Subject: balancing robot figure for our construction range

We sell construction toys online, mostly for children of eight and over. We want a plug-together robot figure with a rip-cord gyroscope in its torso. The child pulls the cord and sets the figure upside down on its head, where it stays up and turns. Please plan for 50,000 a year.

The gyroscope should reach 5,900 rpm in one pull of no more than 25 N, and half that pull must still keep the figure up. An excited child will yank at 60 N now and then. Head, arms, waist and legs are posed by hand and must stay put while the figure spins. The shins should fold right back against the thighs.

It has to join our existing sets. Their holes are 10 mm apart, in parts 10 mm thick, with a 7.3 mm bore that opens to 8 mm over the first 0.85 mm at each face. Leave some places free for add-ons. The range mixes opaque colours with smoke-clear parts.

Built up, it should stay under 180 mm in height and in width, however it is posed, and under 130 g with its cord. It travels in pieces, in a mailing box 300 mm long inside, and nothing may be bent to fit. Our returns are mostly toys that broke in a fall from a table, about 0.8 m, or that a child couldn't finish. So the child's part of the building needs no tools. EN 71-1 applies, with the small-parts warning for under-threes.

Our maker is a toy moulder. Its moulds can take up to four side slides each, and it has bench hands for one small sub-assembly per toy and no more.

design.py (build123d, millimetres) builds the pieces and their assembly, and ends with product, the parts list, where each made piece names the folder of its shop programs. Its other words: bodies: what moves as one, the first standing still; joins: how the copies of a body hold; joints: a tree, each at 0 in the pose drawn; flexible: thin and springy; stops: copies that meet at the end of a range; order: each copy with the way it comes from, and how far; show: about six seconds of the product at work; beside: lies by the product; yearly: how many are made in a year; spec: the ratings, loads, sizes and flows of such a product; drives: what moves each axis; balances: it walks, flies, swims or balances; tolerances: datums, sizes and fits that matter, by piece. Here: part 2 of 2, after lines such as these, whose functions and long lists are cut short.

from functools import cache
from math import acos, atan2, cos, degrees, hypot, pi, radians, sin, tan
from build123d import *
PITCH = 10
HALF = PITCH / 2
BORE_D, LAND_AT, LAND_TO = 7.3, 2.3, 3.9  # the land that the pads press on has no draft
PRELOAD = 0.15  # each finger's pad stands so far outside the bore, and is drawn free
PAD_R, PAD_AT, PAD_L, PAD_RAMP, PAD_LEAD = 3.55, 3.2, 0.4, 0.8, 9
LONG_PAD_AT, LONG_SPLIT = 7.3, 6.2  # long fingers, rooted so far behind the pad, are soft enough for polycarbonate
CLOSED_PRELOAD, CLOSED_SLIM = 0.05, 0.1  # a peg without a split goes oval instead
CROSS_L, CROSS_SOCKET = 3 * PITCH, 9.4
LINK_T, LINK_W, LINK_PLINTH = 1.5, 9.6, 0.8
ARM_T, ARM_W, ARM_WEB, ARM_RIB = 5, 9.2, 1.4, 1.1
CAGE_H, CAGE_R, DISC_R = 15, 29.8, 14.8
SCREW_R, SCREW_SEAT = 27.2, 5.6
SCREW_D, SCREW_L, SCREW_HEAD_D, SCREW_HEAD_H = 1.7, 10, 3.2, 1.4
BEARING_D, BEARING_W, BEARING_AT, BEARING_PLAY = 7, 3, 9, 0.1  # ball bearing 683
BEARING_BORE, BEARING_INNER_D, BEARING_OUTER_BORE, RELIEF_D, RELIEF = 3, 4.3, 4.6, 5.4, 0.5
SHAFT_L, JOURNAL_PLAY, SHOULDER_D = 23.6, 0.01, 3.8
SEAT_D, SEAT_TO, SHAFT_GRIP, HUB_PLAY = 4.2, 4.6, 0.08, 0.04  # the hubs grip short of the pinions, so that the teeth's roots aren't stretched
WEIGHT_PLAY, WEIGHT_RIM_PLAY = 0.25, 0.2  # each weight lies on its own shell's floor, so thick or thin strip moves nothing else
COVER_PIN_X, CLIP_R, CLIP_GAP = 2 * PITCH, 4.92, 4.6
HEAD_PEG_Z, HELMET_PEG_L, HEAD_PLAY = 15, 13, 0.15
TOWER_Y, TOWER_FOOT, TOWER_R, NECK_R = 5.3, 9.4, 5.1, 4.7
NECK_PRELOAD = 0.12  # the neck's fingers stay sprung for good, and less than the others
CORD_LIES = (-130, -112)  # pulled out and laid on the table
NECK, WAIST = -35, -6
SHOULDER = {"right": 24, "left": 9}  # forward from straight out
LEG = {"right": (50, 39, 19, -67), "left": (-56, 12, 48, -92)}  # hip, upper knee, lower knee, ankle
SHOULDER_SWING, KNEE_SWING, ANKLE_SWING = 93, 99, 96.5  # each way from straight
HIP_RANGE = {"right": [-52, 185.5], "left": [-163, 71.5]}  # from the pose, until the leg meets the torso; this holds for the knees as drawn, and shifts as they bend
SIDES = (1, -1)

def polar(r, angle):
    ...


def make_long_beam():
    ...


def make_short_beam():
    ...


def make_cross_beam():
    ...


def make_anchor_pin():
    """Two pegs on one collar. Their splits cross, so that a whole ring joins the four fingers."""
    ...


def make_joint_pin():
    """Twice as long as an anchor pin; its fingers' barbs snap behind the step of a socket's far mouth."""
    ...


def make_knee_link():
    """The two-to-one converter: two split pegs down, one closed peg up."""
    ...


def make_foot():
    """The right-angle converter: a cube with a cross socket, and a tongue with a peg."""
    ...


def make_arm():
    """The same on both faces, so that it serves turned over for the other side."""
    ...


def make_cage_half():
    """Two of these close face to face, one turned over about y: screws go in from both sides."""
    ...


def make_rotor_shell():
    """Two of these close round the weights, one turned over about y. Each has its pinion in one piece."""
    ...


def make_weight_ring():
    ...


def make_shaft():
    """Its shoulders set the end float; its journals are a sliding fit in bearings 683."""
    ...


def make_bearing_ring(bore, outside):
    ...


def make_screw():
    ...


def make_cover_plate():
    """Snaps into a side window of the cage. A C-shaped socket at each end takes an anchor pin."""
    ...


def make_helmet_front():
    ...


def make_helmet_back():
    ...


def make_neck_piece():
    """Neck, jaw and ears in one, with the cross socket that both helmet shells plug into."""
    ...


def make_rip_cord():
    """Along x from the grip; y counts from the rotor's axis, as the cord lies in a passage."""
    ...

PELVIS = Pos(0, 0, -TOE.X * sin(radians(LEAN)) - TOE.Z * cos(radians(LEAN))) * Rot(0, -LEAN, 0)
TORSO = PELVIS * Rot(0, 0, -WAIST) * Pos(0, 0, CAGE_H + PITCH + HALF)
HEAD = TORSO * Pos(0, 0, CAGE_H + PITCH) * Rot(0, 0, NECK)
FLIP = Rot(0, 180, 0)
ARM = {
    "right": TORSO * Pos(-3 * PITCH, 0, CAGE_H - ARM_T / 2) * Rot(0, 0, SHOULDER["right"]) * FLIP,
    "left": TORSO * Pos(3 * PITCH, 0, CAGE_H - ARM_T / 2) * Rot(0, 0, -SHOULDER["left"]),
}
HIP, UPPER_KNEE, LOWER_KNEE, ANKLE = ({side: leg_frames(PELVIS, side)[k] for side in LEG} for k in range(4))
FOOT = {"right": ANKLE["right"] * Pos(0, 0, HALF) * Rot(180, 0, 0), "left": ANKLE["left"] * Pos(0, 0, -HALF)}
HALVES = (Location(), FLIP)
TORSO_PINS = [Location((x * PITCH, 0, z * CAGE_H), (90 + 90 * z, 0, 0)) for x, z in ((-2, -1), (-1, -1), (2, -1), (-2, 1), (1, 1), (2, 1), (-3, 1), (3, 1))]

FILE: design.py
if __name__ == "__main__":
    long_beam, short_beam, anchor_pin, knee_link = make_long_beam(), make_short_beam(), make_anchor_pin(), make_knee_link()
    cage_half, rotor_shell, weight_ring, screw = make_cage_half(), make_rotor_shell(), make_weight_ring(), make_screw()
    cover_plate, arm, foot = make_cover_plate(), make_arm(), make_foot()
    inner_ring, outer_ring = make_bearing_ring(BEARING_BORE, BEARING_INNER_D), make_bearing_ring(BEARING_OUTER_BORE, BEARING_D)
    assembly = Compound(children=[
        TORSO * cage_half,  # Upper cage half-1
        TORSO * FLIP * cage_half,  # Lower cage half-1
        *[TORSO * half * Pos(*polar(SCREW_R, a), SCREW_SEAT) * screw for half in HALVES for a in (45, 225)],  # Cage screw
        *[TORSO * half * Pos(0, 0, BEARING_AT) * outer_ring for half in HALVES],  # Bearing outer ring
        *[TORSO * half * Pos(0, 0, BEARING_AT) * inner_ring for half in HALVES],  # Bearing inner ring
        TORSO * rotor_shell,  # Upper rotor shell-1
        TORSO * FLIP * rotor_shell,  # Lower rotor shell-1
        *[TORSO * half * Pos(0, 0, WEIGHT_PLAY) * weight_ring for half in HALVES],  # Weight ring
        TORSO * make_shaft(),  # Rotor shaft-1
        *[TORSO * Rot(0, 0, a) * cover_plate for a in (180, 0)],  # Cover plate
        *[TORSO * Pos(0, 0, s * (CAGE_H + HALF)) * long_beam for s in SIDES],  # Long beam
        *[TORSO * place * anchor_pin for place in TORSO_PINS],  # Anchor pin
        *[ARM[side] * arm for side in LEG],  # Arm
        HEAD * make_neck_piece(),  # Neck piece-1
        HEAD * make_helmet_front(),  # Helmet front-1
        HEAD * make_helmet_back(),  # Helmet back-1
        TORSO * Pos(0, 0, -CAGE_H - PITCH) * make_joint_pin(),  # Joint pin-1
        PELVIS * Rot(0, 0, 90) * make_cross_beam(),  # Cross beam-1
        *[PELVIS * Pos(0, -s * CROSS_L / 2, 0) * Rot(90, 0, 0) * anchor_pin for s in SIDES],  # Anchor pin
        *[HIP[side] * Pos(PITCH, 0, 0) * short_beam for side in LEG],  # Thigh beam
        *[UPPER_KNEE[side] * Pos(HALF, 0, 0) * half * Pos(0, 0, HALF) * knee_link for side in LEG for half in HALVES],  # Knee link
        *[LOWER_KNEE[side] * Pos(PITCH, 0, 0) * short_beam for side in LEG],  # Shin beam
        *[FOOT[side] * foot for side in LEG],  # Foot
        Pos(*CORD_LIES, ARM_T / 2) * make_rip_cord(),  # Rip cord-1
    ])


def hinge(name, on, moves, frame, **more):
    pivot = Plane(frame)
    return {"name": name, "type": "hinge", "on": on, "moves": moves, "at": list(pivot.origin), "axis": list(pivot.z_dir), **more}


def put(copies, frame, way, travel):
    """A step of assembly that comes from a direction of that frame."""
    return {"put": copies, "from": list((frame * Pos(way)).position - frame.position), "travel": travel}


def numbered(name, *numbers):
    return [f"{name}-{n}" for n in numbers]


UP, DOWN = (0, 0, 1), (0, 0, -1)


def limb_joints(n, side):
    """Shoulder, hip, both knee pivots and ankle. A split peg is both bearing and brake of each."""
    # both links of a knee grip, and holds_by names the rear one
    _, upper, lower, ankle = LEG[side]
    about = lambda angle, swing: [angle - swing, angle + swing]
    return [
        hinge(f"{side} shoulder", "torso", f"{side} arm", ARM[side], range=about(SHOULDER[side], SHOULDER_SWING), holds_by=[f"Anchor pin-{6 + n}", f"Arm-{n}"]),
        hinge(f"{side} hip", "pelvis", f"{side} thigh", HIP[side], range=HIP_RANGE[side], holds_by=[f"Anchor pin-{8 + n}", f"Thigh beam-{n}"], lifted=True),
        hinge(f"{side} upper knee", f"{side} thigh", f"{side} knee", UPPER_KNEE[side], range=about(upper, KNEE_SWING), holds_by=[f"Knee link-{2 * n}", f"Thigh beam-{n}"], lifted=True),
        hinge(f"{side} lower knee", f"{side} knee", f"{side} shin", LOWER_KNEE[side], range=about(lower, KNEE_SWING), holds_by=[f"Knee link-{2 * n}", f"Shin beam-{n}"], lifted=True),
        hinge(f"{side} ankle", f"{side} shin", f"{side} foot", ANKLE[side], range=about(ankle, ANKLE_SWING), holds_by=[f"Foot-{n}", f"Shin beam-{n}"], lifted=True),
    ]


def limb_stops(n, side):
    """Each limb joint swings until neighbouring pieces meet."""
    knee = [[f"Shin beam-{n}", f"Thigh beam-{n}"]] * 2
    hip = {"right": [["Shin beam-1", "Cover plate-1"], ["Knee link-2", "Lower cage half-1"]], "left": [["Shin beam-2", "Lower cage half-1"], ["Knee link-3", "Cover plate-2"]]}
    pairs = [[[f"Arm-{n}", f"Cover plate-{n}"]] * 2, hip[side], knee, knee, [[f"Foot-{n}", f"Shin beam-{n}"]] * 2]
    return [{"joint": joint["name"], "at": at, "between": pair} for joint, ends in zip(limb_joints(n, side), pairs) for at, pair in zip(joint["range"], ends)]


def stride(*legs):
    return {f"{side} {joint}": angle for side, angles in zip(LEG, legs) for joint, angle in zip(("hip", "upper knee", "lower knee", "ankle"), angles)}


def leg_steps(n, side):
    return {"group": f"{side} leg", "steps": [
        {"put": [f"Knee link-{2 * n}"]},
        put([f"Thigh beam-{n}"], HIP[side], UP, 8),
        put([f"Shin beam-{n}"], HIP[side], UP, 8),
        put([f"Knee link-{2 * n - 1}"], HIP[side], UP, 8),
        put([f"Foot-{n}"], FOOT[side], DOWN, 14),
    ]}


LAND, PAD, PAD_TOP = (LAND_AT + LAND_TO) / 2, PAD_AT + PAD_L / 2, BORE_D / 2 + PRELOAD
LONG_PAD = LONG_PAD_AT + PAD_L / 2
GRIPPING = {  # a point on one pad of each peg, and on each land that a pad presses on
    "Anchor pin": [[0, PAD_TOP, PAD], [PAD_TOP, 0, -PAD]],
    "Joint pin": [[0, PAD_TOP, s * LONG_PAD] for s in SIDES],
    "Knee link": [*[[s * (HALF + PAD_TOP), 0, -PAD] for s in SIDES], [0, BORE_D / 2 + CLOSED_PRELOAD, LINK_T + LINK_PLINTH + PAD]],
    "Foot": [[0, PAD_TOP, PAD]],
    "Neck piece": [[0, BORE_D / 2 + NECK_PRELOAD, -LONG_PAD], *[[BORE_D / 2, s * (TOWER_Y - LAND), HEAD_PEG_Z] for s in SIDES]],
    **{name: [[PAD_TOP, way * (TOWER_Y - PAD), HEAD_PEG_Z]] for name, way in (("Helmet front", -1), ("Helmet back", 1))},
    "Arm": [[0, BORE_D / 2, 0]],
    "Cover plate": [[COVER_PIN_X, BORE_D / 2, s * (CAGE_H - LAND)] for s in SIDES],
    "Cross beam": [at for s in SIDES for at in ([0, BORE_D / 2, s * (HALF - LAND)], [s * (CROSS_L / 2 - LAND), BORE_D / 2, 0])],
    **{name: [[k * PITCH, BORE_D / 2, s * (HALF - LAND)] for k in holes for s in SIDES] for name, holes in (("Long beam", range(-3, 4)), ("Thigh beam", SIDES), ("Shin beam", SIDES))},
    **{name: [[*polar(PITCH + BORE_D / 2, a), CAGE_H - LAND] for a in (0, 90, 180, 270)] for name in ("Upper cage half", "Lower cage half")},
}
HUB_SEAT = [[(SEAT_D - SHAFT_GRIP) / 2, 0, SEAT_TO / 2]]
MOULD_BAND = 0.045  # on a pad and on its land, it leaves 0.21 to 0.39 of the fingers' 0.3 of spring
TOLERANCES = {name: {"features": [{"at": at, "size": [-MOULD_BAND, MOULD_BAND]} for at in places]} for name, places in {**GRIPPING, "Upper rotor shell": HUB_SEAT, "Lower rotor shell": HUB_SEAT}.items()}
TOLERANCES["Rotor shaft"] = {"features": [{"at": [d / 2, 0, s * z], "size": "h6"} for d, z in ((BEARING_BORE - JOURNAL_PLAY, BEARING_AT + BEARING_W / 2), (SEAT_D, SEAT_TO / 2)) for s in SIDES]}
GREEN, PURPLE, BLACK, BLUE, SMOKE = "#8fdc3c plastic", "#463a86 plastic", "#2f2f35 plastic", "#1e62b0 plastic", "clear grey"
product = {
    "name": "Balancing robot figure with a rip-cord gyroscope, construction toy",
    "yearly": 50000,
    "pieces": {  # what flexes in the pins, links and helmet shells is the pair of 1.1 mm fingers of each split peg
        "Upper cage half": {"folder": "cage_half", "material": "ABS", "finish": PURPLE},
        "Lower cage half": {"folder": "cage_half", "material": "ABS", "finish": GREEN},
        "Upper rotor shell": {"folder": "rotor_shell", "material": "acetal (POM)", "finish": GREEN},
        "Lower rotor shell": {"folder": "rotor_shell", "material": "acetal (POM)", "finish": PURPLE},
        "Weight ring": {"folder": "weight_ring", "material": "steel DC01", "finish": "zinc steel"},
        "Rotor shaft": {"folder": "rotor_shaft", "material": "cold-heading steel C10C", "finish": "steel"},
        "Bearing inner ring": {"bought": "BEARING 683"},
        "Bearing outer ring": {"bought": "BEARING 683"},
        "Cage screw": {"bought": f"TAPPING {SCREW_D}x{SCREW_L}"},
        "Cover plate": {"folder": "cover_plate", "material": "PC", "finish": SMOKE},
        "Long beam": {"folder": "long_beam", "material": "ABS", "finish": GREEN},
        "Thigh beam": {"folder": "short_beam", "material": "ABS", "finish": BLACK},
        "Shin beam": {"folder": "short_beam", "material": "ABS", "finish": GREEN},
        "Cross beam": {"folder": "cross_beam", "material": "ABS", "finish": BLACK},
        "Knee link": {"folder": "knee_link", "material": "acetal (POM)", "finish": PURPLE, "flexible": True},
        "Foot": {"folder": "foot", "material": "acetal (POM)", "finish": BLACK},
        "Anchor pin": {"folder": "anchor_pin", "material": "acetal (POM)", "finish": BLUE, "flexible": True},
        "Joint pin": {"folder": "joint_pin", "material": "acetal (POM)", "finish": PURPLE, "flexible": True},
        "Arm": {"folder": "arm", "material": "PC", "finish": SMOKE},
        "Neck piece": {"folder": "neck_piece", "material": "PC", "finish": SMOKE},
        "Helmet front": {"folder": "helmet_front", "material": "PC", "finish": SMOKE, "flexible": True},
        "Helmet back": {"folder": "helmet_back", "material": "PC", "finish": SMOKE, "flexible": True},
        "Rip cord": {"folder": "rip_cord", "material": "PA6", "finish": BLACK},
    },
    "bodies": {
        "torso": ["Upper cage half-1", "Lower cage half-1"],
        # the shaft slides in the inner rings by its end float, and only drags them round
        "rotor": ["Upper rotor shell-1", "Lower rotor shell-1", "Weight ring-1", "Weight ring-2", "Rotor shaft-1", "Bearing inner ring-1", "Bearing inner ring-2"],
        "head": ["Neck piece-1", "Helmet front-1", "Helmet back-1"],
        "pelvis": ["Cross beam-1", "Anchor pin-9", "Anchor pin-10"],
        **{f"{side} {body}": copies for n, side in enumerate(LEG, 1) for body, copies in (("arm", [f"Arm-{n}"]), ("thigh", [f"Thigh beam-{n}"]), ("knee", [f"Knee link-{2 * n - 1}", f"Knee link-{2 * n}"]), ("shin", [f"Shin beam-{n}"]), ("foot", [f"Foot-{n}"]))},
    },
    "joins": [
        ["Upper rotor shell-1", "Lower rotor shell-1", "press"],
        *[["Rotor shaft-1", copy, "press"] for copy in ("Upper rotor shell-1", "Lower rotor shell-1")],
        ["Weight ring-1", "Upper rotor shell-1", "press"],
        ["Weight ring-2", "Lower rotor shell-1", "press"],
        ["Bearing outer ring-1", "Upper cage half-1", "press"],
        ["Bearing outer ring-2", "Lower cage half-1", "press"],
        *[[f"Cover plate-{n}", copy, "snap"] for n in (1, 2) for copy in ("Upper cage half-1", "Lower cage half-1")],
        # Each anchor pin's fingers spring against its sockets. At shoulders, waist and hips both ends of the pin grip alike, and either may turn
        *[[f"Anchor pin-{n}", "Long beam-2" if n <= 3 else "Long beam-1", "clamp"] for n in range(1, 9)],
        *[[f"Anchor pin-{n}", copy, "clamp"] for n, copy in enumerate(("Cover plate-1", "Lower cage half-1", "Cover plate-2", "Cover plate-1", "Upper cage half-1", "Cover plate-2"), 1)],
        *[[pin, "Cross beam-1", "clamp"] for pin in numbered("Anchor pin", 9, 10)],
        ["Joint pin-1", "Long beam-2", "snap"],
        *[[shell, "Neck piece-1", "clamp"] for shell in ("Helmet front-1", "Helmet back-1")],
    ],
    "joints": [
        hinge("rotor", "torso", "rotor", TORSO),
        hinge("neck", "torso", "head", HEAD, holds_by=["Neck piece-1", "Long beam-1"]),
        hinge("waist", "torso", "pelvis", PELVIS, holds_by=["Joint pin-1", "Cross beam-1"], lifted=True),
        *[joint for n, side in enumerate(LEG, 1) for joint in limb_joints(n, side)],
    ],
    "stops": [stop for n, side in enumerate(LEG, 1) for stop in limb_stops(n, side)],
    "order": [
        {"group": "upper rotor", "steps": [{"put": ["Upper rotor shell-1"]}, put(["Weight ring-1"], TORSO, DOWN, 12)]},  # each weight goes in with its die-rolled edge first
        {"group": "rotor", "steps": [
            {"put": ["Lower rotor shell-1"]},
            put(["Weight ring-2"], TORSO, UP, 12),
            put(["Rotor shaft-1"], TORSO, UP, 16),  # pressed in up to its collar
            put(["@upper rotor"], TORSO, UP, 16),
        ]},
        {"group": "upper cage", "steps": [{"put": ["Upper cage half-1"]}, put(["Bearing outer ring-1", "Bearing inner ring-1"], TORSO, DOWN, 16)]},
        {"put": ["Lower cage half-1"]},
        put(["Bearing outer ring-2", "Bearing inner ring-2"], TORSO, UP, 16),
        put(["@rotor"], TORSO, UP, 20),
        put(["@upper cage"], TORSO, UP, 20),
        put(numbered("Cage screw", 1, 2), TORSO, UP, 16),
        put(numbered("Cage screw", 3, 4), TORSO, DOWN, 16),
        put(["Cover plate-1"], TORSO, (-1, 0, 0), 15),
        put(["Cover plate-2"], TORSO, (1, 0, 0), 15),
        {"group": "hips", "steps": [{"put": ["Long beam-2"]}, put(numbered("Anchor pin", 1, 2, 3), TORSO, UP, 8), put(["Joint pin-1"], TORSO, DOWN, 12)]},
        put(["@hips"], TORSO, DOWN, 8),
        {"group": "shoulders", "steps": [{"put": ["Long beam-1"]}, put(numbered("Anchor pin", 4, 5, 6, 7, 8), TORSO, DOWN, 8), put(numbered("Arm", 1, 2), TORSO, DOWN, 8)]},
        put(["@shoulders"], TORSO, UP, 12),
        {"group": "head", "steps": [{"put": ["Neck piece-1"]}, put(["Helmet front-1"], HEAD, (0, -1, 0), 18), put(["Helmet back-1"], HEAD, (0, 1, 0), 10)]},
        put(["@head"], TORSO, UP, 8),
        *[leg_steps(n, side) for n, side in enumerate(LEG, 1)],
        {"group": "legs", "steps": [
            {"put": ["Cross beam-1"]},
            put(["Anchor pin-9"], PELVIS, (0, -1, 0), 8),
            put(["Anchor pin-10"], PELVIS, (0, 1, 0), 8),
            put(["@right leg"], PELVIS, (0, -1, 0), 8),
            put(["@left leg"], PELVIS, (0, 1, 0), 8),
        ]},
        put(["@legs"], TORSO, DOWN, 12),
        {"put": ["Rip cord-1"], "from": list(UP), "travel": 10},
    ],
    "show": [
        {"move": {"rotor": 1800, "neck": -NECK, "right shoulder": 55, "left shoulder": 40}, "seconds": 1.2, "steady": True},
        {"move": {"rotor": 3960, "neck": -2 * NECK, **stride((-37, 39, 19, -55), (29, 12, 48, -80))}, "seconds": 1.5, "steady": True},
        {"move": {"rotor": 6840, "neck": -NECK, "waist": 360, "right shoulder": -45, "left shoulder": -60}, "seconds": 2, "steady": True},
        {"move": {"rotor": 8640, "neck": 0, "right shoulder": 0, "left shoulder": 0, **stride((0, 0, 0, 0), (0, 0, 0, 0))}, "seconds": 1.3, "steady": True},
    ],
    "tolerances": TOLERANCES,
    "drives": [],  # it has no motor: a hand pulls the cord and sets the limbs
    "beside": ["Rip cord-1"],
    "balances": True,  # on its crown, while the rotor runs; on its feet it barely stands
    "spec": {"grams": 115, "use": "toy", "rpm": 5900},
}
